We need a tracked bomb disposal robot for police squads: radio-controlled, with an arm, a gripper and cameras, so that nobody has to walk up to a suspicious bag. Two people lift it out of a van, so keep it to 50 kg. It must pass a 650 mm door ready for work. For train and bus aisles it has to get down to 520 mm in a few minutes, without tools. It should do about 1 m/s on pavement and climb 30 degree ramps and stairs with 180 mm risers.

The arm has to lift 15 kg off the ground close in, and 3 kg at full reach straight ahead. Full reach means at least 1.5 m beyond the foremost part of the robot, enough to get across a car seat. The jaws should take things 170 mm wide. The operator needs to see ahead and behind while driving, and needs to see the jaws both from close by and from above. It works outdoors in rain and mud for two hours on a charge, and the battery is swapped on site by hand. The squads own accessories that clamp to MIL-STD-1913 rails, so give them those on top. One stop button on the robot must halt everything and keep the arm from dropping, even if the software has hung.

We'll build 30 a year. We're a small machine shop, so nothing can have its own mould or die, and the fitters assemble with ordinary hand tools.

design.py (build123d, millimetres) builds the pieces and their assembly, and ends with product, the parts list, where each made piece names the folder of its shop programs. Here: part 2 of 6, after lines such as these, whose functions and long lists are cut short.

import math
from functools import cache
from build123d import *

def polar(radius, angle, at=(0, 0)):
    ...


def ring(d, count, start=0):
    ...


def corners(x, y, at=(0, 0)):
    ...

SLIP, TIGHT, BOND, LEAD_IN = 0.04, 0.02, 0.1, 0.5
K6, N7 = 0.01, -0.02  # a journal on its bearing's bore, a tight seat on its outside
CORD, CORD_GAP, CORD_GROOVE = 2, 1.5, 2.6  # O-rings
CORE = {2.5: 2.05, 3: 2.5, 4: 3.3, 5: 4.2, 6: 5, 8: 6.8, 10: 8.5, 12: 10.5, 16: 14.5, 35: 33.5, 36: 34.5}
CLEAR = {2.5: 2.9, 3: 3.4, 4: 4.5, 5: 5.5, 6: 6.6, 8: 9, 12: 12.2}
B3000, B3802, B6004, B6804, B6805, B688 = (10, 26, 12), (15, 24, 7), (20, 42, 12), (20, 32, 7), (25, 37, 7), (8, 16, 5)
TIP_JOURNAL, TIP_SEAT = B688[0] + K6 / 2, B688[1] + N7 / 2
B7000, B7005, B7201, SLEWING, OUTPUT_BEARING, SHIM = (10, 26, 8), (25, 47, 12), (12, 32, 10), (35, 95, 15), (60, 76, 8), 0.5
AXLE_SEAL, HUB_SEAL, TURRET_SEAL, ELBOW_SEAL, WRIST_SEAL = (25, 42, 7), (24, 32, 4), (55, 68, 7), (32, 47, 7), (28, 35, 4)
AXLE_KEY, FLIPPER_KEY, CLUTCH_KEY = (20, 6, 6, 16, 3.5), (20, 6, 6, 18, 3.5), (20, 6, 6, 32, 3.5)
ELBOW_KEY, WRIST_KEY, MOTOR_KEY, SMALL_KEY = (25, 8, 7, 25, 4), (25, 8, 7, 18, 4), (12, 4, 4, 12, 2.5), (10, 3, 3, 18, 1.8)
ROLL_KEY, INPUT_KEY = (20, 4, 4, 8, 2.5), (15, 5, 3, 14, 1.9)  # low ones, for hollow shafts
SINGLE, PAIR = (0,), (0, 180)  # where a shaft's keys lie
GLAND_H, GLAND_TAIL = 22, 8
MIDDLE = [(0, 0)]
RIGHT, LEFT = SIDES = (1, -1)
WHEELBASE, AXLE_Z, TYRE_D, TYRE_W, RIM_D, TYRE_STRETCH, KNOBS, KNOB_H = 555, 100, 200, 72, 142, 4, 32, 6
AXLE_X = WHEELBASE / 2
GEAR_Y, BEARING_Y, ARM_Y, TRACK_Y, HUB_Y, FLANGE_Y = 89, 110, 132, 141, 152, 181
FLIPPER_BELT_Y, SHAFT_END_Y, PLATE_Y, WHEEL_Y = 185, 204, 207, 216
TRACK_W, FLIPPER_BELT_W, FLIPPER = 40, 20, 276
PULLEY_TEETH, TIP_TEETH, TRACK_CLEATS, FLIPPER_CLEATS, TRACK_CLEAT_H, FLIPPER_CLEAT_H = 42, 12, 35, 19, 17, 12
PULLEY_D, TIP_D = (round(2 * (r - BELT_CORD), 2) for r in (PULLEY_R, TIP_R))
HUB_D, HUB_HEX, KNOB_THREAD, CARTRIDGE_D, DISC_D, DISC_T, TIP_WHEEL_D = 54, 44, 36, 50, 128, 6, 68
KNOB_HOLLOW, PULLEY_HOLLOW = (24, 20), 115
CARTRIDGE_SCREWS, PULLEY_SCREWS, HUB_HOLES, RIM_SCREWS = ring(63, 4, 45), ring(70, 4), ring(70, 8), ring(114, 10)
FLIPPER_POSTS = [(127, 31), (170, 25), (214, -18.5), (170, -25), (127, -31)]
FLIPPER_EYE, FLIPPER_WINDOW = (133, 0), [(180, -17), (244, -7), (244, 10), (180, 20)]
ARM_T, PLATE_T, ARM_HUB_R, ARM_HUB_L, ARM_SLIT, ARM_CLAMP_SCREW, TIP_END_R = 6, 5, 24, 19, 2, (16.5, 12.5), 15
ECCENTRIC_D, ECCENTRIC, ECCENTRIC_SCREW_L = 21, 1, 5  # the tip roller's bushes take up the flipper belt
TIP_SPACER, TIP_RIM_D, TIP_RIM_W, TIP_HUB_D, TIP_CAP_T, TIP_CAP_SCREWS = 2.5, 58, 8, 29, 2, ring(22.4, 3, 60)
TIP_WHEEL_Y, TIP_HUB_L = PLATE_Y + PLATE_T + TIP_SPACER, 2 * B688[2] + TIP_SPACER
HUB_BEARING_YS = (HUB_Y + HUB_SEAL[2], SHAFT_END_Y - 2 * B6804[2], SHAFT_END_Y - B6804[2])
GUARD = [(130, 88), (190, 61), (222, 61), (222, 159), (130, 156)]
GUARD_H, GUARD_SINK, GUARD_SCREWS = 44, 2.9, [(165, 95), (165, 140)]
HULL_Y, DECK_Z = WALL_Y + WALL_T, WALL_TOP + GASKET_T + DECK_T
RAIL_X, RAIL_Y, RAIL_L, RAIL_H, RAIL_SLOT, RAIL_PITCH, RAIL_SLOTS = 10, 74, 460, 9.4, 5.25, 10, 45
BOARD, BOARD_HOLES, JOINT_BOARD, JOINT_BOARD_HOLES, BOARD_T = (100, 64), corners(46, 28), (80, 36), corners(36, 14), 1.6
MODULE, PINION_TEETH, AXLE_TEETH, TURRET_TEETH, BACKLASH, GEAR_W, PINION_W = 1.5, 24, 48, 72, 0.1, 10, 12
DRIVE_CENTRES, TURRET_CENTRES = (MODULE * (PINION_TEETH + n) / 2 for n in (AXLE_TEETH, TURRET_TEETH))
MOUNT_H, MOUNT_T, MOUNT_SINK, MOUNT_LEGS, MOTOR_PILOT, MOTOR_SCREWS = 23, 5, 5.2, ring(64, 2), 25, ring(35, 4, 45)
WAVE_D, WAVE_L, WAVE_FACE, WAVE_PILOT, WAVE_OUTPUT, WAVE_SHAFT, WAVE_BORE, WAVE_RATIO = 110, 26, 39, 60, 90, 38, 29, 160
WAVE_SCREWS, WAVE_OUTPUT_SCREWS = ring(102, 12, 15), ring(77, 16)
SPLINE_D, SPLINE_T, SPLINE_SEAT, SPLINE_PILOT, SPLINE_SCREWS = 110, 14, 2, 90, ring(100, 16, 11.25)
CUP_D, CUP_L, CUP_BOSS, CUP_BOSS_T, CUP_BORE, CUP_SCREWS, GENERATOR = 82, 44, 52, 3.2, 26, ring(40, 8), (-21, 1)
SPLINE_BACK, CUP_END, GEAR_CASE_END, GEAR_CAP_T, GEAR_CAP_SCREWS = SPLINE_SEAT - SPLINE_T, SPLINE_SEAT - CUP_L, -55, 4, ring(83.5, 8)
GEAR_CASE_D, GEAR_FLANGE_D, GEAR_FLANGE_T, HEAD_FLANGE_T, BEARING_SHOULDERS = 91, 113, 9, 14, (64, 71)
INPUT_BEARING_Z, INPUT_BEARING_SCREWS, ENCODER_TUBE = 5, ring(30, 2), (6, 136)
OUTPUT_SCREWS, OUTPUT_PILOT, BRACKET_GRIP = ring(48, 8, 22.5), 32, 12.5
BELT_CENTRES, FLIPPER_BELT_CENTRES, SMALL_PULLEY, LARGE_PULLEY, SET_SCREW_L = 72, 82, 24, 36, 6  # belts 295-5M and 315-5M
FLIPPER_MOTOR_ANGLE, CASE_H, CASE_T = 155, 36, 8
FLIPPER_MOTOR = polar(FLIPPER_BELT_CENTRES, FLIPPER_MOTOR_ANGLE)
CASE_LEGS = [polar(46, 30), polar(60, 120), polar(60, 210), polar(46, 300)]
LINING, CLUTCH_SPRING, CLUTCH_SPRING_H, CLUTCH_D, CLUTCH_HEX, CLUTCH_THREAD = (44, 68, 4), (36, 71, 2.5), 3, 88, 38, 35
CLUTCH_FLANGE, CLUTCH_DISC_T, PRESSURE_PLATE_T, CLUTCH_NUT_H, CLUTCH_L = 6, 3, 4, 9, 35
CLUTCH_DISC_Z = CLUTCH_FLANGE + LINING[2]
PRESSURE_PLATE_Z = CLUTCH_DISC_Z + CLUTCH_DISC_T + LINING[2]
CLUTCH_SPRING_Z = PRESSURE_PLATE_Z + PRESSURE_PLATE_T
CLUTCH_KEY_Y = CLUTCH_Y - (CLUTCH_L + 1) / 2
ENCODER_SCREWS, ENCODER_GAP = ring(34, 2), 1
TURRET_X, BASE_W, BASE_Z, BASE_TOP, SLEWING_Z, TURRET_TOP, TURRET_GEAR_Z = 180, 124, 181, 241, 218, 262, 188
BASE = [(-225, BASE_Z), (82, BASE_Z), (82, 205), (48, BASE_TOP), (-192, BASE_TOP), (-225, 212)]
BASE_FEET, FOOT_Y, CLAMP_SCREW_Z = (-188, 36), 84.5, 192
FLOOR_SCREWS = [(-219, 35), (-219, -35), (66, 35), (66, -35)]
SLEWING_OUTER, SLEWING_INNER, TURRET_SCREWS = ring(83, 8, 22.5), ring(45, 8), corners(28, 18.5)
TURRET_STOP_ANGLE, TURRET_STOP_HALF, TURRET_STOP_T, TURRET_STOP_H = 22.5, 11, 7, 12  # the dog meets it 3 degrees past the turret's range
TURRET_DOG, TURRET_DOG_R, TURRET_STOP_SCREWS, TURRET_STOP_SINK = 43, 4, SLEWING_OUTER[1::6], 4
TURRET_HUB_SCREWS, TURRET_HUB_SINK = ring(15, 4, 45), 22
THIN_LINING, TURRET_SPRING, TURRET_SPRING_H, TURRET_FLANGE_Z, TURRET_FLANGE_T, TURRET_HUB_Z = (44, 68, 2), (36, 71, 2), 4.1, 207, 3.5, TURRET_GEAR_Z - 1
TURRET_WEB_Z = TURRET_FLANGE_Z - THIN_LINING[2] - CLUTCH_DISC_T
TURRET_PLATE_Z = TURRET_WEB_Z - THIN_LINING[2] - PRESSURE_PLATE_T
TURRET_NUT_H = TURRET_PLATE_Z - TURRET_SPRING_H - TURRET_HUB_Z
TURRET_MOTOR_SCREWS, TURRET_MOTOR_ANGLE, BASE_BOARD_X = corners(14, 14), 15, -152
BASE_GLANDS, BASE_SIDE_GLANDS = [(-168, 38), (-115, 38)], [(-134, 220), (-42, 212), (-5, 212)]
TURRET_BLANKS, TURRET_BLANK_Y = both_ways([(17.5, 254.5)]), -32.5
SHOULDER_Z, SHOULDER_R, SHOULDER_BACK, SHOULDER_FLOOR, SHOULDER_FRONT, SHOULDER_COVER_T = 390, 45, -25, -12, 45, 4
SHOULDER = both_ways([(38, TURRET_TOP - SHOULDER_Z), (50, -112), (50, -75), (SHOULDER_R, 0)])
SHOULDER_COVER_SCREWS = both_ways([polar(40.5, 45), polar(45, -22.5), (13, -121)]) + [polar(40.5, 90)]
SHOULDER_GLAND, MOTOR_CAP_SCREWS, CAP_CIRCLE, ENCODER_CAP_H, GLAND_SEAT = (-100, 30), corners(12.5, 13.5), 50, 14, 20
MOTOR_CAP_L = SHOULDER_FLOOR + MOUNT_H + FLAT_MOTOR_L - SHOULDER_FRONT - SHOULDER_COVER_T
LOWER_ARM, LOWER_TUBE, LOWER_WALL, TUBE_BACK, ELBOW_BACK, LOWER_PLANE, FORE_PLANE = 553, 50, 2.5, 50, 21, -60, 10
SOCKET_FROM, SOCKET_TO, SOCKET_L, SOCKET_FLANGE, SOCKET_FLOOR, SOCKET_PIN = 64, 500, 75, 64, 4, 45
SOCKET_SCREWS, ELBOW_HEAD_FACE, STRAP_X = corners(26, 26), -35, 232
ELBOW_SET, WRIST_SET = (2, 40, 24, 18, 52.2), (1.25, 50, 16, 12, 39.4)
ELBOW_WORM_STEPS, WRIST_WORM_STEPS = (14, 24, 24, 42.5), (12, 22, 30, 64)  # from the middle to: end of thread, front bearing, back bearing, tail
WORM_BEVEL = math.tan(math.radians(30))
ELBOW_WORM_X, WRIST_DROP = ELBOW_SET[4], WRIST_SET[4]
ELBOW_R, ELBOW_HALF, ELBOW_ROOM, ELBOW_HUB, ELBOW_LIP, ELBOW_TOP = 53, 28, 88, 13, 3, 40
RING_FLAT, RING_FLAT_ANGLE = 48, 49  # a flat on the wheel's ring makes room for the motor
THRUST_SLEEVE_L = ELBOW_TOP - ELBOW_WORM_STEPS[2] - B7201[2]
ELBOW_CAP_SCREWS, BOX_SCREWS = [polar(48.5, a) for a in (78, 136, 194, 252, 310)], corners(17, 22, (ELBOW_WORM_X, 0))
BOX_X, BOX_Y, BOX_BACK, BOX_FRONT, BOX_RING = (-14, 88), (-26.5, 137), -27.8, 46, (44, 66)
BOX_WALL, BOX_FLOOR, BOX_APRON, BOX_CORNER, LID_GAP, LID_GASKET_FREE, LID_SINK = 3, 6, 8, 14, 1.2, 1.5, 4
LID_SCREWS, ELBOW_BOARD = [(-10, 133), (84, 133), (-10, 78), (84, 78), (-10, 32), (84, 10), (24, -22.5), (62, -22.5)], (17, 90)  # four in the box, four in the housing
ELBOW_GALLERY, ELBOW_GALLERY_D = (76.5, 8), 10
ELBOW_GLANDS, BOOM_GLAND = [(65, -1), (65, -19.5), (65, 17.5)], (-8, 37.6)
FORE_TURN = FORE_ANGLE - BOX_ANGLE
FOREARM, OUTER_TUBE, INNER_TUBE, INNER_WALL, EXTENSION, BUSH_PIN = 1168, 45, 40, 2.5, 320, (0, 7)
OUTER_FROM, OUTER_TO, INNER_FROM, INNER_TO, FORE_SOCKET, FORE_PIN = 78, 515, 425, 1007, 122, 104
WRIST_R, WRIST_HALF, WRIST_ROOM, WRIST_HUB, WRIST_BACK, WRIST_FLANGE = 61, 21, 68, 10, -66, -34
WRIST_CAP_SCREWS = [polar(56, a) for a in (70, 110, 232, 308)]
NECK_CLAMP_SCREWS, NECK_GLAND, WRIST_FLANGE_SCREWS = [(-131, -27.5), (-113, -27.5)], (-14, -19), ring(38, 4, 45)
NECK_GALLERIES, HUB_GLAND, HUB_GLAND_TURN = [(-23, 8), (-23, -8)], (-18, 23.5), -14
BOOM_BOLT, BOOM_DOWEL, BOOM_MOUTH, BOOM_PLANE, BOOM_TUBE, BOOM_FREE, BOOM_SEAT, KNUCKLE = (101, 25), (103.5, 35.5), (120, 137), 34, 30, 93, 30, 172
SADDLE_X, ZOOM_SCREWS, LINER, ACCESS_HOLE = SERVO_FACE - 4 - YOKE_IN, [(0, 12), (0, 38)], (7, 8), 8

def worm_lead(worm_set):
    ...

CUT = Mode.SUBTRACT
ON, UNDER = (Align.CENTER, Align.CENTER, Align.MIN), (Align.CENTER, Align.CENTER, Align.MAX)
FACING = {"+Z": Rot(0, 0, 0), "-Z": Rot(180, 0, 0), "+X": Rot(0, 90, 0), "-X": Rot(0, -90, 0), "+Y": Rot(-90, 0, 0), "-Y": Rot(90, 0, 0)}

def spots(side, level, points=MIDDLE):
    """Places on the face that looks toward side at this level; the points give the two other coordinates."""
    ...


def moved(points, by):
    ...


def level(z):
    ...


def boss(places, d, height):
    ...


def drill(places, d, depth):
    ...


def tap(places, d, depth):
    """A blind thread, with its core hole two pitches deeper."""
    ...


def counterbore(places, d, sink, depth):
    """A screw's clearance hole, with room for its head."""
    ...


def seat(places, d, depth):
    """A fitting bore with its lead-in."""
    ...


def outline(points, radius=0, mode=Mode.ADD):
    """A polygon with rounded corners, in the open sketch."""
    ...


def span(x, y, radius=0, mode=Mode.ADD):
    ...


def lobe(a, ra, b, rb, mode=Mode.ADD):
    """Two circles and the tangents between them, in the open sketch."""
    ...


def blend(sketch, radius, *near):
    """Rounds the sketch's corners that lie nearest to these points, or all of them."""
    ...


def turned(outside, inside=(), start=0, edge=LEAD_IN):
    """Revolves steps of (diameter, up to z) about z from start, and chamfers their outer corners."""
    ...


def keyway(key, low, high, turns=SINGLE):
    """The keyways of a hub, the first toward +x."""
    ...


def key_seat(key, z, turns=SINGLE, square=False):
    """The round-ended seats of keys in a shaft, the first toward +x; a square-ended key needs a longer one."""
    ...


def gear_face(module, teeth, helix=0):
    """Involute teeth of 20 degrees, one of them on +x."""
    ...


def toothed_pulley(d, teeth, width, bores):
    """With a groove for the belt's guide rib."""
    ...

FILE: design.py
def track_guard(hand):
    """It keeps stones out of the pulley's bite."""
    with BuildPart() as p:
        with BuildSketch():
            outline(GUARD, 7)
        extrude(amount=GUARD_H)
        chamfer(p.edges().group_by(Axis.Z)[-1], 5)
        drill(spots("-Z", 0, [(AXLE_X, AXLE_Z)]), PULLEY_D + 6, GUARD_H)
        with BuildSketch():
            outline([(134, 91), (191, 65), (204, 65), (204, 154), (134, 152)], 4)
            with Locations(*GUARD_SCREWS):
                Circle(7, mode=CUT)
        extrude(amount=GUARD_H - 4, mode=CUT)
        drill(spots("+Z", GUARD_H, GUARD_SCREWS), CLEAR[4], GUARD_H)
        drill(spots("+Z", GUARD_H, GUARD_SCREWS), 8, GUARD_SINK)
        if hand == LEFT:
            mirror(about=Plane.YZ, mode=Mode.REPLACE)
    return p.part


def make_right_hand_guard():
    return track_guard(RIGHT)


def make_left_hand_guard():
    return track_guard(LEFT)


# ================================================================ Wheels
def make_wheel_disc():
    with BuildPart() as p:
        with BuildSketch():
            Circle((DISC_D - 0.2) / 2)
            outline(ring(HUB_HEX / math.cos(math.radians(30)), 6, 30), 3.5, CUT)
            with PolarLocations(37, 6):
                RectangleRounded(22, 14, 1.5, mode=CUT)
            with PolarLocations(37, 3, 60):
                Rectangle(24, 4)
        extrude(amount=DISC_T)
        drill(spots("-Z", 0, ring(80, 6, 30)), 8.5, DISC_T)
        drill(spots("-Z", 0, RIM_SCREWS), 4, DISC_T)
    return p.part


def make_wheel_rim():
    with BuildPart() as p:
        turned([(RIM_D + 6, 6), (RIM_D, TYRE_W - 2), (RIM_D + 6, TYRE_W + 2)], [(DISC_D, DISC_T), (100, DISC_T + 6), (RIM_D - 10, 48), (RIM_D - 7, TYRE_W + 2)], start=2)
        drill(spots("-Z", DISC_T, RIM_SCREWS), CLEAR[4], 6)
    return p.part


def make_wheel_knob():
    with BuildPart() as p:
        turned([(KNOB_THREAD, -3), (33.5, 0), (52, 6)], start=-11)
        with BuildSketch(Plane.XZ):
            with BuildLine():
                Polyline((0, 20), (0, 6), (15, 6), (15, 13))
                RadiusArc((15, 13), (0, 20), -20)
            make_face()
        revolve()
        drill(spots("+Z", 6, ring(60, 6)), 14, 6)  # finger scallops
        drill(spots("-Z", -11), *KNOB_HOLLOW)
        drill(spots("+X", KNOB_THREAD / 2, [(0, -7)]), 3, 3)  # for the locking pellet
    return p.part


def make_tyre():
    """Drawn unstretched; it is bonded to the rim between two lips."""
    crown, half = TYRE_D / 2 - KNOB_H, TYRE_W / 2
    with BuildPart() as p:
        with BuildSketch(Plane.XZ) as section:
            outline([(RIM_D / 2 - TYRE_STRETCH, 4 - half), (RIM_D / 2 + 4, 4 - half), (RIM_D / 2 + 8, -half), (crown, -half),
                     (crown, half), (RIM_D / 2 + 8, half), (RIM_D / 2 + 4, half - 4), (RIM_D / 2 - TYRE_STRETCH, half - 4)])
            blend(section, 6, (crown, half), (crown, -half))
        revolve()
        for row, z in enumerate((-half + 1, -16, 3, half - 14)):
            with BuildSketch(level(z)), PolarLocations(0, KNOBS, 180 / KNOBS * (row % 2)):
                outline([(crown - 7, -6), (TYRE_D / 2, -4), (TYRE_D / 2, 4), (crown - 7, 6)])
        extrude(amount=13)
    return p.part


# ================================================================ Flippers
def make_flipper_shaft():
    with BuildPart() as p:
        turned([(AXLE_KEY[0], SHAFT_END_Y)], start=-SHAFT_END_Y, edge=0)
        for s in SIDES:
            key_seat(FLIPPER_KEY, s * (ARM_Y + ARM_HUB_L / 2), PAIR, square=True)
        key_seat(CLUTCH_KEY, CLUTCH_KEY_Y, PAIR)
        tap(spots("+Z", SHAFT_END_Y) + spots("-Z", -SHAFT_END_Y), 8, 17)
    return p.part


def make_flipper_drive_plate():
    """The reducer's face is its z = 0; its legs stand on the right wall."""
    with BuildPart() as p:
        with BuildSketch() as plan:
            Circle(WAVE_D / 2)
            outline([(10, 50), (-32, 61), (-99, 59), (-99, 18), (-57, -39), (-20, -44)], 8)
            blend(plan, 9, (-9, 55), (-36, -42))
        extrude(amount=CASE_T)
        boss(spots("+Z", 0, CASE_LEGS), 14, CASE_H)
        seat(spots("-Z", 0), WAVE_PILOT, CASE_T)
        drill(spots("-Z", 0, WAVE_SCREWS), 4, CASE_T)
        drill(spots("-Z", 0, [FLIPPER_MOTOR]), 43, CASE_T - MOUNT_T)
        drill(spots("-Z", 0, [FLIPPER_MOTOR]), MOTOR_PILOT, CASE_T)
        drill(spots("-Z", 0, moved(MOTOR_SCREWS, FLIPPER_MOTOR)), CLEAR[4], CASE_T)
        tap(spots("+Z", CASE_H, CASE_LEGS), 6, 12)
    return p.part


def make_slip_clutch():
    """The clutch's hub. It slides on its keys and the disc floats between the linings, so the shaft can't load the reducer's bearing."""
    flats = PRESSURE_PLATE_Z - 1.5
    with BuildPart() as p:
        turned([(LINING[1], CLUTCH_FLANGE), (LINING[0] - 0.1, flats), (LINING[0] - 2, CLUTCH_SPRING_Z - 1), (CLUTCH_THREAD - 2.4, CLUTCH_SPRING_Z + 1), (CLUTCH_THREAD, CLUTCH_L)],
               [(CLUTCH_KEY[0] + TIGHT, CLUTCH_L)], start=1)
        with BuildSketch(level(flats)):
            Circle(LINING[0] / 2)
            RegularPolygon((CLUTCH_HEX - 0.1) / 2, 6, major_radius=False, mode=CUT)
        extrude(amount=CLUTCH_L, mode=CUT)
        keyway(CLUTCH_KEY, 1, CLUTCH_L, PAIR)
    return p.part


def clutch_ring(bore, thickness):
    with BuildPart() as p:
        turned([(CLUTCH_D, thickness)], [(bore, thickness)], edge=0)
        drill(spots("-Z", 0, WAVE_OUTPUT_SCREWS), CLEAR[4], thickness)
    return p.part


def make_clutch_spacer():
    return clutch_ring(LINING[1] + 2, CLUTCH_DISC_Z)


def make_clutch_disc():
    return clutch_ring(LINING[0] + 2, CLUTCH_DISC_T)


def make_pressure_plate():
    with BuildPart() as p:
        with BuildSketch():
            Circle(CLUTCH_SPRING[1] / 2 + 1)
            outline(ring(CLUTCH_HEX / math.cos(math.radians(30)), 6), 3, CUT)
        extrude(amount=PRESSURE_PLATE_T)
    return p.part


def flipper_windows(thickness):
    with BuildSketch() as windows:
        with Locations(FLIPPER_EYE):
            Circle(20)
        outline(FLIPPER_WINDOW, 6)
    extrude(windows.sketch, thickness, mode=CUT)
    drill(spots("+Z", thickness, [(FLIPPER, ECCENTRIC)]), ECCENTRIC_D, thickness)
    drill(spots("-Y", -TIP_END_R - 1, [(FLIPPER, B688[2] / 2)]), 3, TIP_END_R)
    drill(spots("-Z", 0, FLIPPER_POSTS), CLEAR[5], thickness)


def make_flipper_arm():
    """Two keys drive its hub, which is slit and clamped so that they can't work loose."""
    with BuildPart() as p:
        with BuildSketch():
            lobe((0, 0), ARM_HUB_R, (FLIPPER_POSTS[0][0], 0), 39)
            lobe((FLIPPER_POSTS[0][0], 0), 39, (FLIPPER, 0), TIP_END_R)
            lobe((45, 0), 11, (84, 0), 17, CUT)
        extrude(amount=ARM_T)
        boss(spots("+Z", 0), 2 * ARM_HUB_R - 1, ARM_HUB_L)
        flipper_windows(ARM_T)
        seat(spots("+Z", ARM_HUB_L) + spots("-Z", 0), FLIPPER_KEY[0] + TIGHT, ARM_HUB_L)
        keyway(FLIPPER_KEY, 0, ARM_HUB_L, PAIR)
        Box(ARM_SLIT, ARM_HUB_R + 2, ARM_HUB_L, align=(Align.CENTER, Align.MIN, Align.MIN), mode=CUT)
        drill(spots("-X", 0, [ARM_CLAMP_SCREW]), 6, ARM_HUB_R)
        counterbore(spots("-X", -ARM_HUB_R, [ARM_CLAMP_SCREW]), 6, ARM_HUB_R - 8, ARM_HUB_R)
    return p.part


def make_eccentric_bush():
    """It is turned by its hexagon, and locked by a set screw."""
    with BuildPart() as p:
        boss(spots("+Z", 0, [(0, ECCENTRIC)]), ECCENTRIC_D - SLIP, B688[2])
        with BuildSketch(), Locations((0, ECCENTRIC)):
            RegularPolygon(12, 6, major_radius=False)
        extrude(amount=-1.5)
        seat(spots("+Z", B688[2]), TIP_SEAT, B688[2])
        drill(spots("+Z", 0), 14, 1.5)
    return p.part


def make_flipper_plate():
    with BuildPart() as p:
        with BuildSketch():
            lobe((0, 0), 62, (FLIPPER, 0), TIP_END_R)
            with Locations((72, 0)):
                Circle(26, mode=CUT)
        extrude(amount=PLATE_T)
        flipper_windows(PLATE_T)
        seat(spots("+Z", PLATE_T), HUB_D + 6, PLATE_T)
    return p.part


def make_flipper_bush():
    """Shut in between the flipper's plate and its pulley."""
    with BuildPart() as p:
        turned([(HUB_D + 5, -3), (HUB_D + 12, 0), (HUB_D + 6.08, PLATE_T)], [(HUB_D + 0.4, PLATE_T)], start=FLIPPER_BELT_Y + 10.5 - PLATE_Y)
    return p.part


def make_flipper_post():
    length = PLATE_Y - ARM_Y - ARM_T
    with BuildPart() as p:
        turned([(11.5, length)])
        tap(spots("-Z", 0) + spots("+Z", length), 5, 13)
    return p.part


def make_tip_axle():
    end = TIP_WHEEL_Y + TIP_HUB_L - 0.5
    with BuildPart() as p:
        turned([(TIP_JOURNAL, ARM_Y + B688[2]), (9.6, FLANGE_Y - 2), (10 + 2 * TIGHT, PLATE_Y), (TIP_JOURNAL, end)], start=ARM_Y, edge=0.3)
        tap(spots("+Z", end), 5, 10)
    return p.part


def make_tip_pulley():
    with BuildPart() as p:
        toothed_pulley(TIP_D, TIP_TEETH, FLIPPER_BELT_W, [(10, FLIPPER_BELT_W)])
    return p.part


def make_tip_wheel():
    """It idles on two bearings, so it rolls at the ground's speed whatever the belt does."""
    with BuildPart() as p:
        turned([(TIP_RIM_D, TIP_RIM_W), (TIP_HUB_D, TIP_HUB_L)], [(TIP_SEAT, B688[2]), (14.5, B688[2] + TIP_SPACER), (TIP_SEAT, TIP_HUB_L)], edge=0.3)
        with BuildSketch():
            for k in range(3):
                SlotArc(Edge.make_three_point_arc(*[polar(21, 120 * k + a) for a in (25, 60, 95)]), 5.5)
        extrude(amount=TIP_RIM_W, mode=CUT)
        drill(spots("-Z", 0, ring(42, 3)), 5.2, TIP_RIM_W)
        tap(spots("+Z", TIP_HUB_L, TIP_CAP_SCREWS), 3, 7)
    return p.part


def make_tip_tyre():
    """Drawn unstretched; it is bonded to the rim."""
    with BuildPart() as p:
        turned([(TIP_WHEEL_D, TIP_RIM_W)], [(TIP_RIM_D - 1, TIP_RIM_W)], edge=0)
    return p.part


def make_tip_spacer():
    with BuildPart() as p:
        turned([(10.4, TIP_SPACER)], [(B688[0] + 0.1, TIP_SPACER)], edge=0)
    return p.part


def make_tip_cap():
    with BuildPart() as p:
        turned([(TIP_HUB_D, TIP_CAP_T), (16, 6)], [(13, 4.5), (0, 6)], edge=0)
        drill(spots("-Z", 0, TIP_CAP_SCREWS), CLEAR[3], TIP_CAP_T)
    return p.part


def spacer(d, length):
    with BuildPart() as p:
        turned([(d, length)], [(AXLE_KEY[0] + 0.06, length)], edge=0.3)
    return p.part


def make_seal_sleeve():
    return spacer(AXLE_SEAL[0], ARM_Y - BEARING_Y - B6004[2])


def make_spacer_ring():
    return spacer(23.8, 3)


def make_axle_spacer():
    """As long as the cartridge's shoulder: the end screw clamps the inner rings through it, not through the balls."""
    return spacer(26, HUB_Y - BEARING_Y - B6004[2])


def make_hub_sleeve():
    """The hub's seal runs on it. It is faced at assembly to suit the welded hull's width."""
    return spacer(HUB_SEAL[0], HUB_BEARING_YS[0] - ARM_Y - ARM_HUB_L)


def make_hub_spacer():
    return spacer(23.8, HUB_BEARING_YS[1] - HUB_BEARING_YS[0] - B6804[2])


# ================================================================ Arm base and turret
def base_plan():
    back, front = BASE[0][0], BASE[1][0]
    half = [(back, BASE_W / 2 - 16), (back + 16, BASE_W / 2), (front - 16, BASE_W / 2), (front, BASE_W / 2 - 16)]
    return half + [(x, -y) for x, y in reversed(half)]


def make_arm_base():
    roof = SLEWING_Z + SLEWING[2]
    with BuildPart() as p:
        with BuildSketch(Plane.XZ):
            outline(BASE)
        extrude(amount=BASE_W / 2, both=True)
        chamfer([e for e in p.edges() if abs(e.center().Y) > 1 and e.center().Z > 215], 5)
        with BuildSketch():
            outline(base_plan())
        extrude(amount=TURRET_TOP, mode=Mode.INTERSECT)
        with BuildSketch(level(DECK_Z + RAIL_H)) as feet:
            span((BASE_FEET[0] - 20.5, BASE_FEET[1] + 20.5), (-BASE_W / 2, BASE_W / 2))
            for x in BASE_FEET:
                span((x - 14, x + 14), (-FOOT_Y, FOOT_Y))
            blend(feet, 5.5, *[q for x in BASE_FEET for q in corners(14, BASE_W / 2, (x, 0))])
        extrude(amount=13.6)
        for x, y, top in (((-213, 60), 58, 210), ((-186, 54), 58, 224), ((-186, -51), 58, roof), ((-80, -30), 16, roof), ((-186, -98), 54, 237)):
            with BuildSketch(level(BASE_Z)):
                span(x, (-y, y), 10)
            extrude(amount=top - BASE_Z, mode=CUT)
        drill(spots("-Z", 224), SLEWING[1], roof - 224)
        seat(spots("+Z", BASE_TOP), TURRET_SEAL[1], BASE_TOP - roof)
        drill(spots("+Z", BASE_TOP, SLEWING_OUTER), 4, BASE_TOP - roof)
        counterbore(spots("+Z", BASE_TOP, moved(TURRET_MOTOR_SCREWS, (-TURRET_CENTRES, 0))), 4, 4, BASE_TOP - roof)
        drill(spots("+Z", BASE_TOP, BASE_GLANDS) + spots("-Y", -BASE_W / 2, BASE_SIDE_GLANDS[1:]), 12, 4)
        drill(spots("-Y", -BASE_W / 2, BASE_SIDE_GLANDS[:1]), 16, 4)
        tap(spots("-Z", BASE_Z, FLOOR_SCREWS), 3, 8)
        for side, y in (("+Y", FOOT_Y), ("-Y", -FOOT_Y)):
            tap(spots(side, y, [(x, CLAMP_SCREW_Z) for x in BASE_FEET]), 5, 12)
    return p.part


def make_base_floor():
    with BuildPart() as p:
        with BuildSketch():
            outline(base_plan())
        extrude(amount=2)
        for points, d in ((FLOOR_SCREWS, CLEAR[3]), (moved(BOARD_HOLES, (BASE_BOARD_X, 0)), 4.2), (ENCODER_SCREWS, 2.5)):
            drill(spots("-Z", 0, points), d, 2)
    return p.part


def make_rail_clamp():
    """Its heel stands on the arm base's foot, its hook under the rail's edge."""
    with BuildPart() as p:
        with BuildSketch() as section:
            outline([(-2, -11.4), (-2, -13.5), (6, -13.5), (6, 8), (0, 8), (0, 5.5), (0.6, 4), (0.6, -8.8)])
            blend(section, 1.6, (0.6, 4), (0.6, -8.8))
        extrude(amount=12, both=True)
        drill(spots("+X", 6), CLEAR[5], 6)
    return p.part


def make_turret():
    roof = SLEWING_Z + SLEWING[2]
    with BuildPart() as p:
        turned([(SLEWING[0] - SLIP, roof), (TURRET_SEAL[0], BASE_TOP + 1), (98, BASE_TOP + 8), (78, TURRET_TOP), (36 - SLIP, TURRET_TOP + 3)],
               [(0, BASE_TOP + 5), (29, TURRET_TOP + 3)], start=roof - 4)
        drill(spots("+Z", BASE_TOP + 5, TURRET_HUB_SCREWS), 6, BASE_TOP + 9 - roof)
        blanks = spots("-Y", TURRET_BLANK_Y, TURRET_BLANKS)
        tap(blanks, 4, 7)
        drill([q * FACING["-Z"] for q in blanks], 8, 7)
        drill(spots("+Z", TURRET_TOP, TURRET_SCREWS), CLEAR[6], TURRET_TOP - BASE_TOP)
        drill(spots("-Z", BASE_TOP + 1, TURRET_SCREWS), 10.5, 6)
    return p.part


def make_turret_hub():
    """The hub of the turret's clutch. Four screws through the slewing bearing's bore clamp its inner ring between this hub and the turret.
    It carries the dog, toward +x, and the encoder's magnet, so both stay true to the arm when the gear slips."""
    flats, top = TURRET_WEB_Z - 1.5, SLEWING_Z + 4
    with BuildPart() as p:
        turned([(CLUTCH_THREAD, TURRET_PLATE_Z - 2), (CLUTCH_THREAD - 2.4, TURRET_PLATE_Z + 0.5), (THIN_LINING[0] - 2, flats), (THIN_LINING[0] - 0.12, TURRET_FLANGE_Z),
                (2 * (TURRET_DOG + TURRET_DOG_R) + 1, TURRET_FLANGE_Z + TURRET_FLANGE_T), (50, SLEWING_Z), (SLEWING[0] - SLIP, top)],
               [(28 + BOND, TURRET_GEAR_Z), (26, TURRET_GEAR_Z + TURRET_HUB_SINK), (0, top)], start=TURRET_HUB_Z, edge=0.3)
        with BuildSketch(level(TURRET_FLANGE_Z)) as flange:
            Circle(THIN_LINING[1] / 2)
            lobe((0, 0), 16, (TURRET_DOG, 0), TURRET_DOG_R)
            blend(flange, 3.2)
        with BuildSketch(level(TURRET_FLANGE_Z)) as waste:
            Circle(2 * TURRET_DOG)
            add(flange.sketch_local, mode=CUT)
        extrude(waste.sketch, TURRET_FLANGE_T, mode=CUT)
        with BuildSketch(level(TURRET_PLATE_Z)) as hexagon_waste:
            Circle(THIN_LINING[0] / 2)
            RegularPolygon((CLUTCH_HEX - 0.1) / 2, 6, major_radius=False, mode=CUT)
        extrude(hexagon_waste.sketch, flats - TURRET_PLATE_Z, mode=CUT)
        drill([Rot(0, 0, -TURRET_STOP_ANGLE) * q for q in spots("+Z", top, TURRET_HUB_SCREWS)], CLEAR[6], top - TURRET_FLANGE_Z)
    return p.part


def make_turret_gear():
    """A bell: its web floats between the clutch's linings, so a blow on the arm can't load the self-locking worm head."""
    web, top = TURRET_WEB_Z - TURRET_GEAR_Z, TURRET_WEB_Z + CLUTCH_DISC_T - TURRET_GEAR_Z
    with BuildPart() as p:
        extrude(gear_face(MODULE, TURRET_TEETH), GEAR_W)
        turned([(82, top)], start=GEAR_W - 2)
        for d, depth in ((95, GEAR_W - 3), (75, web), (THIN_LINING[0], top)):
            drill(spots("-Z", 0), d, depth)
    return p.part


def make_turret_nut():
    """It is turned with a pin spanner until the clutch slips at its torque, and locked with compound."""
    with BuildPart() as p:
        turned([(52, TURRET_NUT_H)], [(CLUTCH_THREAD, TURRET_NUT_H)], edge=0)
        drill(spots("-Z", 0, ring(44, 4)), 4, TURRET_NUT_H)
    return p.part


def make_turret_stop():
    """It hangs under the slewing bearing's outer ring, its z = 0."""
    radius = math.hypot(*SLEWING_OUTER[0])
    with BuildPart() as p:
        for half, height in ((360 / len(SLEWING_OUTER), TURRET_STOP_T), (TURRET_STOP_HALF, TURRET_STOP_H)):
            with BuildSketch():
                SlotArc(Edge.make_three_point_arc(*[polar(radius, TURRET_STOP_ANGLE + a) for a in (-half, 0, half)]), 12)
            extrude(amount=-height)
        counterbore(spots("-Z", -TURRET_STOP_T, TURRET_STOP_SCREWS), 4, TURRET_STOP_SINK, TURRET_STOP_T)
    return p.part


# ================================================================ Shoulder and lower arm
def shoulder_side():
    with BuildSketch() as side:
        outline(SHOULDER)
        Circle(SHOULDER_R)
    return side.sketch


def make_shoulder_housing():
    with BuildPart() as p:
        extrude(level(SHOULDER_BACK) * shoulder_side(), SHOULDER_FRONT - SHOULDER_BACK)
        boss(spots("+Z", SHOULDER_BACK), GEAR_FLANGE_D, HEAD_FLANGE_T)  # the gear's flange stands 11 out from behind the head
        with BuildSketch(level(SHOULDER_FLOOR)) as room:
            lobe((0, 0), SHOULDER_R - 3, (0, -69), 46.5)
            with Locations(*[q for q in SHOULDER_COVER_SCREWS if q[1] > -100]):
                Circle(3.5, mode=CUT)
            blend(room, 7.5)
        extrude(amount=SHOULDER_FRONT - SHOULDER_FLOOR, mode=CUT)
        with BuildSketch(level(SHOULDER_FLOOR)):
            span((-24, 24), (-106, -59), 10)
        extrude(amount=-10, mode=CUT)
        floor = SHOULDER_FLOOR - SHOULDER_BACK
        seat(spots("-Z", SHOULDER_BACK), SPLINE_D + SLIP, SPLINE_SEAT)
        drill(spots("-Z", SHOULDER_BACK), SPLINE_PILOT, SPLINE_SEAT + 1)
        drill(spots("-Z", SHOULDER_BACK), 21, floor)
        tap(spots("-Z", SHOULDER_BACK + SPLINE_SEAT, SPLINE_SCREWS), 5, 8.4)
        drill(spots("-Z", SHOULDER_BACK), 40, INPUT_BEARING_Z)
        seat(spots("-Z", SHOULDER_BACK + INPUT_BEARING_Z), B3802[1], B3802[2])
        drill(spots("-Z", SHOULDER_BACK, INPUT_BEARING_SCREWS), 4, floor)
        counterbore(spots("-Z", SHOULDER_BACK, moved(MOUNT_LEGS, (0, -BELT_CENTRES))), 5, MOUNT_SINK, floor)
        tap(spots("+Z", SHOULDER_FRONT, SHOULDER_COVER_SCREWS), 3, 8)
        tap(spots("-Y", TURRET_TOP - SHOULDER_Z, TURRET_SCREWS), 6, 13)
        seat(spots("-Y", TURRET_TOP - SHOULDER_Z), 36, 3.5)
        drill(spots("-X", -50, [SHOULDER_GLAND]), 12, 9)
        drill(spots("-X", -50, [SHOULDER_GLAND]), CORE[12], 22)
    return p.part


def make_gear_case():
    """It centres the circular spline and carries the output bearing; the housing's back is its z = 0."""
    shoulder, flange = GEAR_CASE_END + OUTPUT_BEARING[2], SPLINE_BACK - GEAR_FLANGE_T
    with BuildPart() as p:
        turned([(GEAR_CASE_D, flange), (GEAR_FLANGE_D, -0.3)],
               [(OUTPUT_BEARING[1], shoulder), (BEARING_SHOULDERS[1], shoulder + 3), (CUP_D + 4, SPLINE_BACK - 3.5), (SPLINE_PILOT, SPLINE_BACK), (SPLINE_D + 0.2, -0.3)],
               start=GEAR_CASE_END, edge=0.3)
        drill(spots("+Z", SPLINE_BACK, SPLINE_SCREWS), CLEAR[5], GEAR_FLANGE_T)
        tap(spots("-Z", GEAR_CASE_END, GEAR_CAP_SCREWS), 3, 7)
    return p.part


def make_gear_case_cap():
    with BuildPart() as p:
        turned([(GEAR_CASE_D, GEAR_CAP_T)], [(BEARING_SHOULDERS[1], GEAR_CAP_T)])
        drill(spots("+Z", GEAR_CAP_T, GEAR_CAP_SCREWS), CLEAR[3], GEAR_CAP_T)
    return p.part


def make_output_hub():
    """The cup is screwed to its inner face; the shoulder bracket, screwed to its outer face, shuts in the bearing's inner ring."""
    shoulder, end = GEAR_CASE_END + OUTPUT_BEARING[2], CUP_END + CUP_BOSS_T - 0.5
    with BuildPart() as p:
        turned([(CUP_BORE - SLIP, GEAR_CASE_END), (OUTPUT_BEARING[0] + K6, shoulder), (BEARING_SHOULDERS[0], CUP_END - 2), (CUP_BOSS + 5, CUP_END), (CUP_BORE - TIGHT, end)],
               [(ENCODER_TUBE[0] + BOND, end)], start=GEAR_CASE_END - 3)
        for points, d in ((CUP_SCREWS, 8), (OUTPUT_SCREWS, 6)):
            drill(spots("+Z", CUP_END, points), d, CUP_END - GEAR_CASE_END)
    return p.part


def make_input_shaft():
    with BuildPart() as p:
        turned([(INPUT_KEY[0] - TIGHT, GENERATOR[1]), (17.6, INPUT_BEARING_Z), (B3802[0] + K6, 28)], [(ENCODER_TUBE[0] + 1, 28)], start=GENERATOR[0])
        key_seat(INPUT_KEY, sum(GENERATOR) / 2)
    return p.part


def make_shoulder_cover():
    with BuildPart() as p:
        extrude(shoulder_side(), SHOULDER_COVER_T)
        for points, d in ((MIDDLE, 32), ([(0, -BELT_CENTRES)], 76.4), (SHOULDER_COVER_SCREWS, CLEAR[3]), (ring(CAP_CIRCLE, 8, 22.5), 3)):
            drill(spots("-Z", 0, points), d, SHOULDER_COVER_T)
    return p.part


def make_motor_cap():
    """It is screwed to the motor's tail, its z = 0, and steadies it in the cover."""
    with BuildPart() as p:
        turned([(76, CORD_GAP - MOTOR_CAP_L), (80, 3)], [(72.5, -5), (64, 0), (0, 3)], start=-MOTOR_CAP_L - SHOULDER_COVER_T, edge=0)
        fillet(p.edges().sort_by(Axis.Z)[-1], 7)
        drill(spots("+Z", 3, MOTOR_CAP_SCREWS), CLEAR[3], 3)
    return p.part


def encoder_cap(screws, top, room):
    turned([(59, ENCODER_CAP_H), top], [(42, 9), *room])
    drill(spots("+Z", ENCODER_CAP_H, ring(CAP_CIRCLE, screws, 22.5)), CLEAR[3], ENCODER_CAP_H)
    drill(spots("+Z", ENCODER_CAP_H, ring(CAP_CIRCLE, screws, 22.5)), 6.2, 2.5)


def make_shoulder_encoder_cap():
    with BuildPart() as p:
        encoder_cap(8, (26, GLAND_SEAT), [(22, 12), (12, GLAND_SEAT)])
        drill(spots("+Z", ENCODER_CAP_H, ENCODER_SCREWS), 2.5, 5)
    return p.part


def make_wrist_encoder_cap():
    x, z = HUB_GLAND
    with BuildPart() as p:
        encoder_cap(4, (40, z + 9.5), [(28, z + 7), (0, z + 9.5)])
        tap(spots("-Z", 9, ENCODER_SCREWS), 2.5, 4)
        drill(spots("-X", x, [(0, z)]), 12, GLAND_TAIL)
        drill(spots("+X", x, [(0, z)]), 17.5, 3)
    return p.part


def make_encoder_tube():
    """It brings the lower arm's angle through the input shaft to the encoder."""
    return tube(ENCODER_TUBE[0], 1, ENCODER_TUBE[1])


def make_magnet_hub():
    with BuildPart() as p:
        turned([(24, 0), (20, 3)], [(ENCODER_TUBE[0] + BOND, 3)], start=-5)
    return p.part


def output_face(face, thickness):
    """The spigot and the eight holes by which a link sits on a joint's flange."""
    turned([(OUTPUT_PILOT - SLIP, face + 3)], start=face - 2)
    drill(spots("+Z", face, OUTPUT_SCREWS), CLEAR[6], thickness)


def make_shoulder_bracket():
    hub_face, half = SHOULDER_BACK + GEAR_CASE_END, SOCKET_FLANGE / 2
    face = hub_face - GEAR_CAP_T - 2.5
    outside = face - 12
    with BuildPart() as p:
        with BuildSketch(level(outside)) as side:
            outline([(SOCKET_FROM, TUBE_BACK - half), (SOCKET_FROM, TUBE_BACK + half), (SOCKET_FROM - 15, TUBE_BACK + half), (SOCKET_FROM - 26, TUBE_BACK + 21),
                     (-53, TUBE_BACK + 19), (-53, 36), polar(36, 205), polar(36, -35)])
            Circle(36)
            blend(side, 10, (SOCKET_FROM - 26, TUBE_BACK + 21))
        extrude(amount=12)
        with BuildSketch(level(LOWER_PLANE - half)):
            span((SOCKET_FROM - 15, SOCKET_FROM), (TUBE_BACK - half, TUBE_BACK + half))
        extrude(amount=SOCKET_FLANGE)
        with BuildSketch(level(outside)):
            outline([(-47, 38), (26, 38), (26, 64), (-47, 63)], 8)
        extrude(amount=8, mode=CUT)
        drill(spots("-Z", face), GEAR_FLANGE_D + 2, SOCKET_FLANGE)
        boss(spots("+Z", face), BEARING_SHOULDERS[0], hub_face - face)
        seat(spots("+Z", hub_face), CUP_BORE, 3.5)
        drill(spots("+Z", hub_face, CUP_SCREWS), CLEAR[8], 1)  # room for the tips of the cup's screws
        counterbore(spots("-Z", outside, OUTPUT_SCREWS), 6, hub_face - BRACKET_GRIP - outside, hub_face - outside)
        tap(spots("+X", SOCKET_FROM, moved(SOCKET_SCREWS, (TUBE_BACK, LOWER_PLANE))), 6, 15)
        tap(spots("+X", SOCKET_FROM, moved(SOCKET_SCREWS[3:], (TUBE_BACK, LOWER_PLANE))), 6, 17)  # this one runs out in the notch
    return p.part


def make_tube_socket():
    with BuildPart() as p:
        turned([(84, 8), (LOWER_TUBE + 7, SOCKET_L)], [(44, SOCKET_FLOOR), (LOWER_TUBE + BOND, SOCKET_L)])
        Box(SOCKET_FLANGE, SOCKET_FLANGE, SOCKET_L, align=ON, mode=Mode.INTERSECT)
        drill(spots("-Z", 0, SOCKET_SCREWS), CLEAR[6], 8)
        drill(spots("+X", 30, [(0, SOCKET_PIN)]), 6, 60)
    return p.part

def tube(d, thickness, length, pins=()):
    with BuildPart() as p:
        turned([(d, length)], [(d - 2 * thickness, length)], edge=0)
        for z in pins:
            drill(spots("+X", d / 2, [(0, z)]), 6, d)
    return p.part


def make_lower_tube():
    length, pin = SOCKET_TO - SOCKET_FROM - 2 * SOCKET_FLOOR, SOCKET_PIN - SOCKET_FLOOR
    return tube(LOWER_TUBE, LOWER_WALL, length, (pin, length - pin))


def make_elbow_head():
    x, y, half = SOCKET_TO - LOWER_ARM, TUBE_BACK - ELBOW_BACK, SOCKET_FLANGE / 2
    with BuildPart() as p:
        with BuildSketch(level(ELBOW_HEAD_FACE)) as side:
            outline([(x, y - half), polar(46, 225), polar(46, 68), (x + 15, y + half), (x, y + half)])
            Circle(46)
        extrude(amount=-30)
        with BuildSketch(level(LOWER_PLANE - half)):
            span((x, x + 15), (y - half, y + half))
        extrude(amount=SOCKET_FLANGE)
        drill(spots("-Z", ELBOW_HEAD_FACE - 30, [(2, 0)]), 78, 18)
        output_face(ELBOW_HEAD_FACE, 12)
        drill(spots("+Z", ELBOW_HEAD_FACE + 3), 24, 15)
        tap(spots("-X", x, moved(SOCKET_SCREWS, (y, LOWER_PLANE))), 6, 10)
    return p.part


# ================================================================ Worm drives of elbow and wrist
def worm(worm_set, bearing, threaded, front, back, tail, slot):
    module, _, pitch_d = worm_set[:3]
    lead, flank, neck = worm_lead(worm_set), math.tan(math.radians(20)), pitch_d - 2.8 * module
    turned([(bearing[0] - K6, -front), (neck, -threaded), (pitch_d + 2 * module, threaded), (neck, back), (bearing[0] + K6, tail)], start=-front - bearing[2])
    root, over = pitch_d / 2 - 1.2 * module, 2.5 * module
    for s in (-1, 1):
        revolve(Face(Wire.make_polygon([(root, 0, s * threaded), (root + over, 0, s * threaded), (root + over, 0, s * (threaded - over * WORM_BEVEL))])), Axis.Z, mode=CUT)
    groove = [(pitch_d / 2 + h, 0, s * (lead / 4 + 0.03 + h * flank)) for s, h in ((-1, -1.25 * module), (-1, 1.2 * module), (1, 1.2 * module), (1, -1.25 * module))]
    turn = Solid.sweep(Face(Wire.make_polygon(groove)), Edge.make_helix(lead, lead, pitch_d / 2), is_frenet=True)
    turns = math.ceil(threaded / lead + 0.45)
    for k in range(-turns, turns):
        add(Pos(0, 0, k * lead) * turn, mode=CUT)
    with Locations((0, 0, tail)):
        Box(2 * bearing[0], slot + 0.1, 8, align=UNDER, mode=CUT)


def make_elbow_worm():
    with BuildPart() as p:
        worm(ELBOW_SET, B7201, *ELBOW_WORM_STEPS, 4)
    return p.part


def make_wrist_worm():
    with BuildPart() as p:
        worm(WRIST_SET, B7000, *WRIST_WORM_STEPS, 3)
    return p.part


def worm_wheel_face(worm_set, z):
    """The wheel's section at z. Each gap is what the worm's thread sweeps out as it rolls by; a tooth lies on +x."""
    module, teeth, worm_d, _, centres = worm_set
    lead, step = worm_lead(worm_set), 360 / teeth
    root, tip = centres - math.sqrt((worm_d / 2 + 1.25 * module) ** 2 - z ** 2), centres - worm_d / 2 + 1.5 * module

    def swept(r, side, angle):
        x = centres - r * math.cos(angle)
        half = lead / 4 + BACKLASH / 4 - (math.hypot(x, z) - worm_d / 2) * math.tan(math.radians(20))
        along = lead * math.atan2(z, x) / math.tau + side * half - r * math.sin(angle)
        return math.degrees(angle) + step * along / lead
    radii = [root + (tip - root) * share for share in (0, 0.1, 0.3, 0.55, 0.8, 1)]
    flanks = [[(r, side * max(side * swept(r, side, math.acos(root / r) * k / 50) for k in range(-50, 51))) for r in radii] for side in SIDES]
    edges = []
    for k in range(teeth):
        up, down, onward = ([polar(r, (k + shift) * step + a) for r, a in flank] for flank, shift in zip(flanks * 2, (-0.5, 0.5, 0.5)))
        crest = polar(tip, k * step + (flanks[0][-1][1] + flanks[1][-1][1]) / 2)
        edges += [Edge.make_line(*up[:2]), Edge.make_spline([Vector(q) for q in up[1:]]), Edge.make_three_point_arc(up[-1], crest, down[-1]),
                  Edge.make_spline([Vector(q) for q in down[:0:-1]]), Edge.make_line(down[1], down[0]), Edge.make_line(down[0], onward[0])]
    return Face(Wire(edges))


def worm_wheel(worm_set, hub_half, nose, key):
    """A throated wheel: its teeth wrap the worm and bear on lines."""
    module, _, worm_d, width, centres = worm_set
    loft([Pos(0, 0, width * k / 4) * worm_wheel_face(worm_set, width * k / 4) for k in range(-2, 3)])
    Torus(centres, worm_d / 2 - module, rotation=(0, 0, 180 / worm_set[1]), mode=CUT)
    turned([(nose, 1 - hub_half), (40, hub_half - 1), (nose, hub_half)], start=-hub_half, edge=0)
    seat(spots("-Z", -hub_half), key[0] + TIGHT, 2 * hub_half)
    keyway(key, -hub_half, hub_half, PAIR)


def make_elbow_wheel():
    with BuildPart() as p:
        worm_wheel(ELBOW_SET, ELBOW_HUB - SHIM, 31, ELBOW_KEY)
        drill(spots("-Z", -ELBOW_HUB, ring(54, 9, 20)), 12.5, 2 * ELBOW_HUB)
    return p.part


def make_wrist_wheel():
    with BuildPart() as p:
        worm_wheel(WRIST_SET, WRIST_HUB, 28.6, WRIST_KEY)
    return p.part


def make_elbow_shaft():
    face, seat_end = ELBOW_HEAD_FACE - FORE_PLANE, ELBOW_HUB + B7005[2]
    with BuildPart() as p:
        turned([(60, face + 10), (ELBOW_SEAL[0], -seat_end), (B7005[0] + K6, seat_end - 0.5), (18.4, seat_end + 1.5), (20, seat_end + 9)],
               [(OUTPUT_PILOT, face + 4), (13, 12), (0, seat_end + 9)], start=face)
        key_seat(ELBOW_KEY, 0, PAIR)
        drill(spots("-Z", face, OUTPUT_SCREWS), 6, 10)
    return p.part


def make_wrist_shaft():
    seat_end = WRIST_HUB + B6805[2]
    with BuildPart() as p:
        turned([(20 - SLIP, WRIST_FLANGE), (50, WRIST_FLANGE + 8), (WRIST_SEAL[0], -seat_end), (B6805[0] + K6, seat_end - 0.5), (18.4, seat_end + 1.5), (20, seat_end + 9)],
               [(13, seat_end + 9)], start=WRIST_FLANGE - 2)
        key_seat(WRIST_KEY, 0, PAIR)
        drill(spots("-Z", WRIST_FLANGE, WRIST_FLANGE_SCREWS), CLEAR[5], 8)
        drill(spots("+Z", WRIST_FLANGE + 8, WRIST_FLANGE_SCREWS), 9, 4.5)
    return p.part


def make_elbow_cap():
    """The bearings stand back to back. One shim centres the wheel on the worm, the other is chosen for their preload."""
    with BuildPart() as p:
        turned([(56, -ELBOW_HALF - 3), (2 * ELBOW_R, -ELBOW_HALF), (ELBOW_ROOM - 2 * SLIP, 3 - ELBOW_HALF), (54, ELBOW_LIP - ELBOW_HUB)],
               [(B7005[1], -ELBOW_HUB), (42, ELBOW_LIP - ELBOW_HUB)], start=-ELBOW_HALF - 5)
        drill(spots("+Z", -ELBOW_HALF, ELBOW_CAP_SCREWS), CLEAR[3], 3)
    return p.part


def make_wrist_cap():
    with BuildPart() as p:
        turned([(2 * WRIST_R, -WRIST_HALF), (WRIST_ROOM - SLIP, 3 - WRIST_HALF), (43, -WRIST_HUB)],
               [(WRIST_SEAL[1], -WRIST_HUB - B6805[2]), (B6805[1], -WRIST_HUB)], start=-WRIST_HALF - 3)
        drill(spots("+Z", -WRIST_HALF, WRIST_CAP_SCREWS), CLEAR[3], 3)
    return p.part


def make_thrust_sleeve():
    """Faced at assembly until the worm has no end play."""
    with BuildPart() as p:
        turned([(B7201[1] - SLIP, THRUST_SLEEVE_L), (MOTOR_PILOT - SLIP, THRUST_SLEEVE_L + 3)], [(24, THRUST_SLEEVE_L - 3), (18, THRUST_SLEEVE_L + 3)])
    return p.part


# ================================================================ Elbow and forearm
def along_forearm(u, v):
    """A point of the forearm in the elbow housing's coordinates."""
    return polar(v, FORE_TURN + 90, polar(u, FORE_TURN))


def wheel_ring(grown=0, flat=RING_FLAT):
    """The housing's outline round the worm wheel, or a line that far outside it."""
    with BuildSketch() as side:
        Circle(ELBOW_R + grown)
        with Locations(Location(polar(flat + grown + 10, RING_FLAT_ANGLE), RING_FLAT_ANGLE)):
            Rectangle(20, 2 * ELBOW_R, mode=CUT)
        blend(side, 8 + grown)
    return side.sketch


def make_elbow_housing():
    mouth = [Rot(0, 0, FORE_TURN) * q for q in spots("+X", OUTER_FROM)]
    low, high, lug_foot = (along_forearm(u, v) for u, v in ((OUTER_FROM + 15, -27), (OUTER_FROM + 15, 33), (107, 33)))
    with BuildPart() as p:
        with BuildSketch() as side:
            add(wheel_ring())
            outline([(0, -41), (58, -41), low, high, (BOX_X[1], 16), (BOX_X[1], ELBOW_TOP), (0, ELBOW_TOP)])
            blend(side, 9.5, (33, -41), (58, -41), (BOX_X[1], 16), (27, ELBOW_TOP))
        extrude(amount=ELBOW_HALF, both=True)
        with BuildSketch(level(ELBOW_HALF)) as lug:
            outline([(BOX_X[1] - 2, 6), high, lug_foot, (113, ELBOW_TOP), (BOX_X[1] - 2, ELBOW_TOP)])
            blend(lug, 9, (113, ELBOW_TOP), lug_foot)
        extrude(amount=-12)
        with BuildSketch(level(ELBOW_HALF)):  # room for the box's apron
            span((-ELBOW_R, ELBOW_R), (ELBOW_TOP, BOX_Y[1]))
        extrude(amount=-BOX_APRON - 0.5, mode=CUT)
        boss(mouth, OUTER_TUBE + 7, FORE_SOCKET - OUTER_FROM)
        seat([q * Pos(0, 0, FORE_SOCKET - OUTER_FROM) for q in mouth], OUTER_TUBE + BOND, FORE_SOCKET - OUTER_FROM)
        drill(spots("+Z", ELBOW_HALF, [along_forearm(FORE_PIN, 0)]), 6, 2 * ELBOW_HALF)
        seat(spots("-Z", -ELBOW_HALF), ELBOW_ROOM, ELBOW_HALF + ELBOW_HUB - ELBOW_LIP)
        seat(spots("+Z", ELBOW_HALF), B7005[1], ELBOW_HALF - ELBOW_HUB)
        drill(spots("+Z", ELBOW_HUB), 42, ELBOW_LIP)
        seat(spots("+Y", ELBOW_TOP, [(ELBOW_WORM_X, 0)]), B7201[1], ELBOW_TOP + 24 + B7201[2])
        drill(spots("+Y", -24 - B7201[2], [(ELBOW_WORM_X, 0)]), 24, 1.5)
        drill(spots("+Y", ELBOW_TOP, [ELBOW_GALLERY]), ELBOW_GALLERY_D, ELBOW_TOP + 24)
        tap(spots("+Y", ELBOW_TOP, BOX_SCREWS), 4, 11)
        tap(spots("-Z", -ELBOW_HALF, ELBOW_CAP_SCREWS), 3, 7)
        tap(spots("+Z", ELBOW_HALF, LID_SCREWS[4:]), 3, 7)
        drill(spots("+Z", ELBOW_HALF, [BOOM_BOLT]), 8, 12)
        drill(spots("+Z", ELBOW_HALF, [BOOM_DOWEL]), 4 - TIGHT, 12)
    return p.part


def make_elbow_box():
    """A tub, open only under the lid. Its floor carries the motor and is screwed down on the housing; its apron makes one flat face with the housing's."""
    left, right, top, floor = BOX_X[0] + BOX_WALL, BOX_X[1] - BOX_WALL, BOX_Y[1] - BOX_WALL, ELBOW_TOP + BOX_FLOOR
    worm_line, gland_wall = (ELBOW_WORM_X, 0), BOX_X[0] + 9
    with BuildPart() as p:
        with BuildSketch(level(BOX_BACK)) as plan:
            span(BOX_X, (ELBOW_TOP, BOX_Y[1]))
            blend(plan, 3, *[(x, BOX_Y[1]) for x in BOX_X])
        extrude(amount=ELBOW_HALF - BOX_BACK)
        extrude(level(BOX_BACK) * wheel_ring(1, RING_FLAT + 1.4), ELBOW_HALF - BOX_APRON - BOX_BACK, mode=CUT)
        with BuildSketch(level(BOX_BACK + 2)) as room:
            outline([(gland_wall, floor), (right, floor), (right, 64), (right - 6, 72), (right - 6, 84), (right, 92), (right, top), (left, top), (left, 92), (gland_wall, 84)])
            add(wheel_ring(3.5, RING_FLAT + 1.4), mode=CUT)
            blend(room, BOX_CORNER, (left, top), (right, top))
            blend(room, 7.5)
        extrude(amount=2 * BOX_FRONT, mode=CUT)
        seat(spots("-Y", ELBOW_TOP, [worm_line]), MOTOR_PILOT, BOX_FLOOR)
        with Locations((ELBOW_WORM_X, ELBOW_TOP + BOX_FLOOR / 2)):  # the motor's shaft passes in by this slot, which the lid covers
            Box(MOTOR_KEY[0] + 3, BOX_FLOOR, ELBOW_HALF, align=ON, mode=CUT)
        drill(spots("-Y", ELBOW_TOP, moved(MOTOR_SCREWS, worm_line) + BOX_SCREWS), CLEAR[4], BOX_FLOOR + 2)
        drill(spots("-Y", ELBOW_TOP, moved(MOTOR_SCREWS, worm_line)), 8.2, 2.5)
        drill(spots("-Y", ELBOW_TOP, [ELBOW_GALLERY]), ELBOW_GALLERY_D, 2 * BOX_FLOOR)
        drill(spots("+Y", BOX_Y[1], BOX_SCREWS), ACCESS_HOLE, 2 * BOX_WALL)  # the floor's screws and their driver go in here
        drill(spots("-X", BOX_X[0], ELBOW_GLANDS), 12, 14)
        tap(spots("+Z", ELBOW_HALF, LID_SCREWS[:4]), 3, 7)
    return p.part


def lid_plan():
    with BuildSketch() as plan:
        span(BOX_X, BOX_Y, 3)
        Circle(-BOX_Y[0] - 0.2)
        blend(plan, 6, (BOX_X[0], 22))
    return plan.sketch


def lid_room():
    left, right, top, gland_wall = BOX_X[0] + BOX_WALL, BOX_X[1] - BOX_WALL, BOX_Y[1] - BOX_WALL, BOX_X[1] - GLAND_TAIL - 2
    with BuildSketch() as room:
        outline([(0, -17), (gland_wall, -17), (gland_wall, 15), (right, 22), (right, top), (left, top), (left, 0)])
        Circle(21)
        blend(room, BOX_CORNER, (left, top), (right, top))
        with Locations(*[Location(q, 180 * (q[0] < 0)) for q in LID_SCREWS[2:5]]):
            Circle(5, mode=CUT)
        blend(room, 3.5)
    return room.sketch


def make_lid_gasket():
    with BuildPart() as p:
        extrude(lid_plan(), LID_GASKET_FREE)
        extrude(lid_room(), LID_GASKET_FREE, mode=CUT)
        drill(spots("-Z", 0, LID_SCREWS), 5.1, LID_GASKET_FREE)
    return p.part
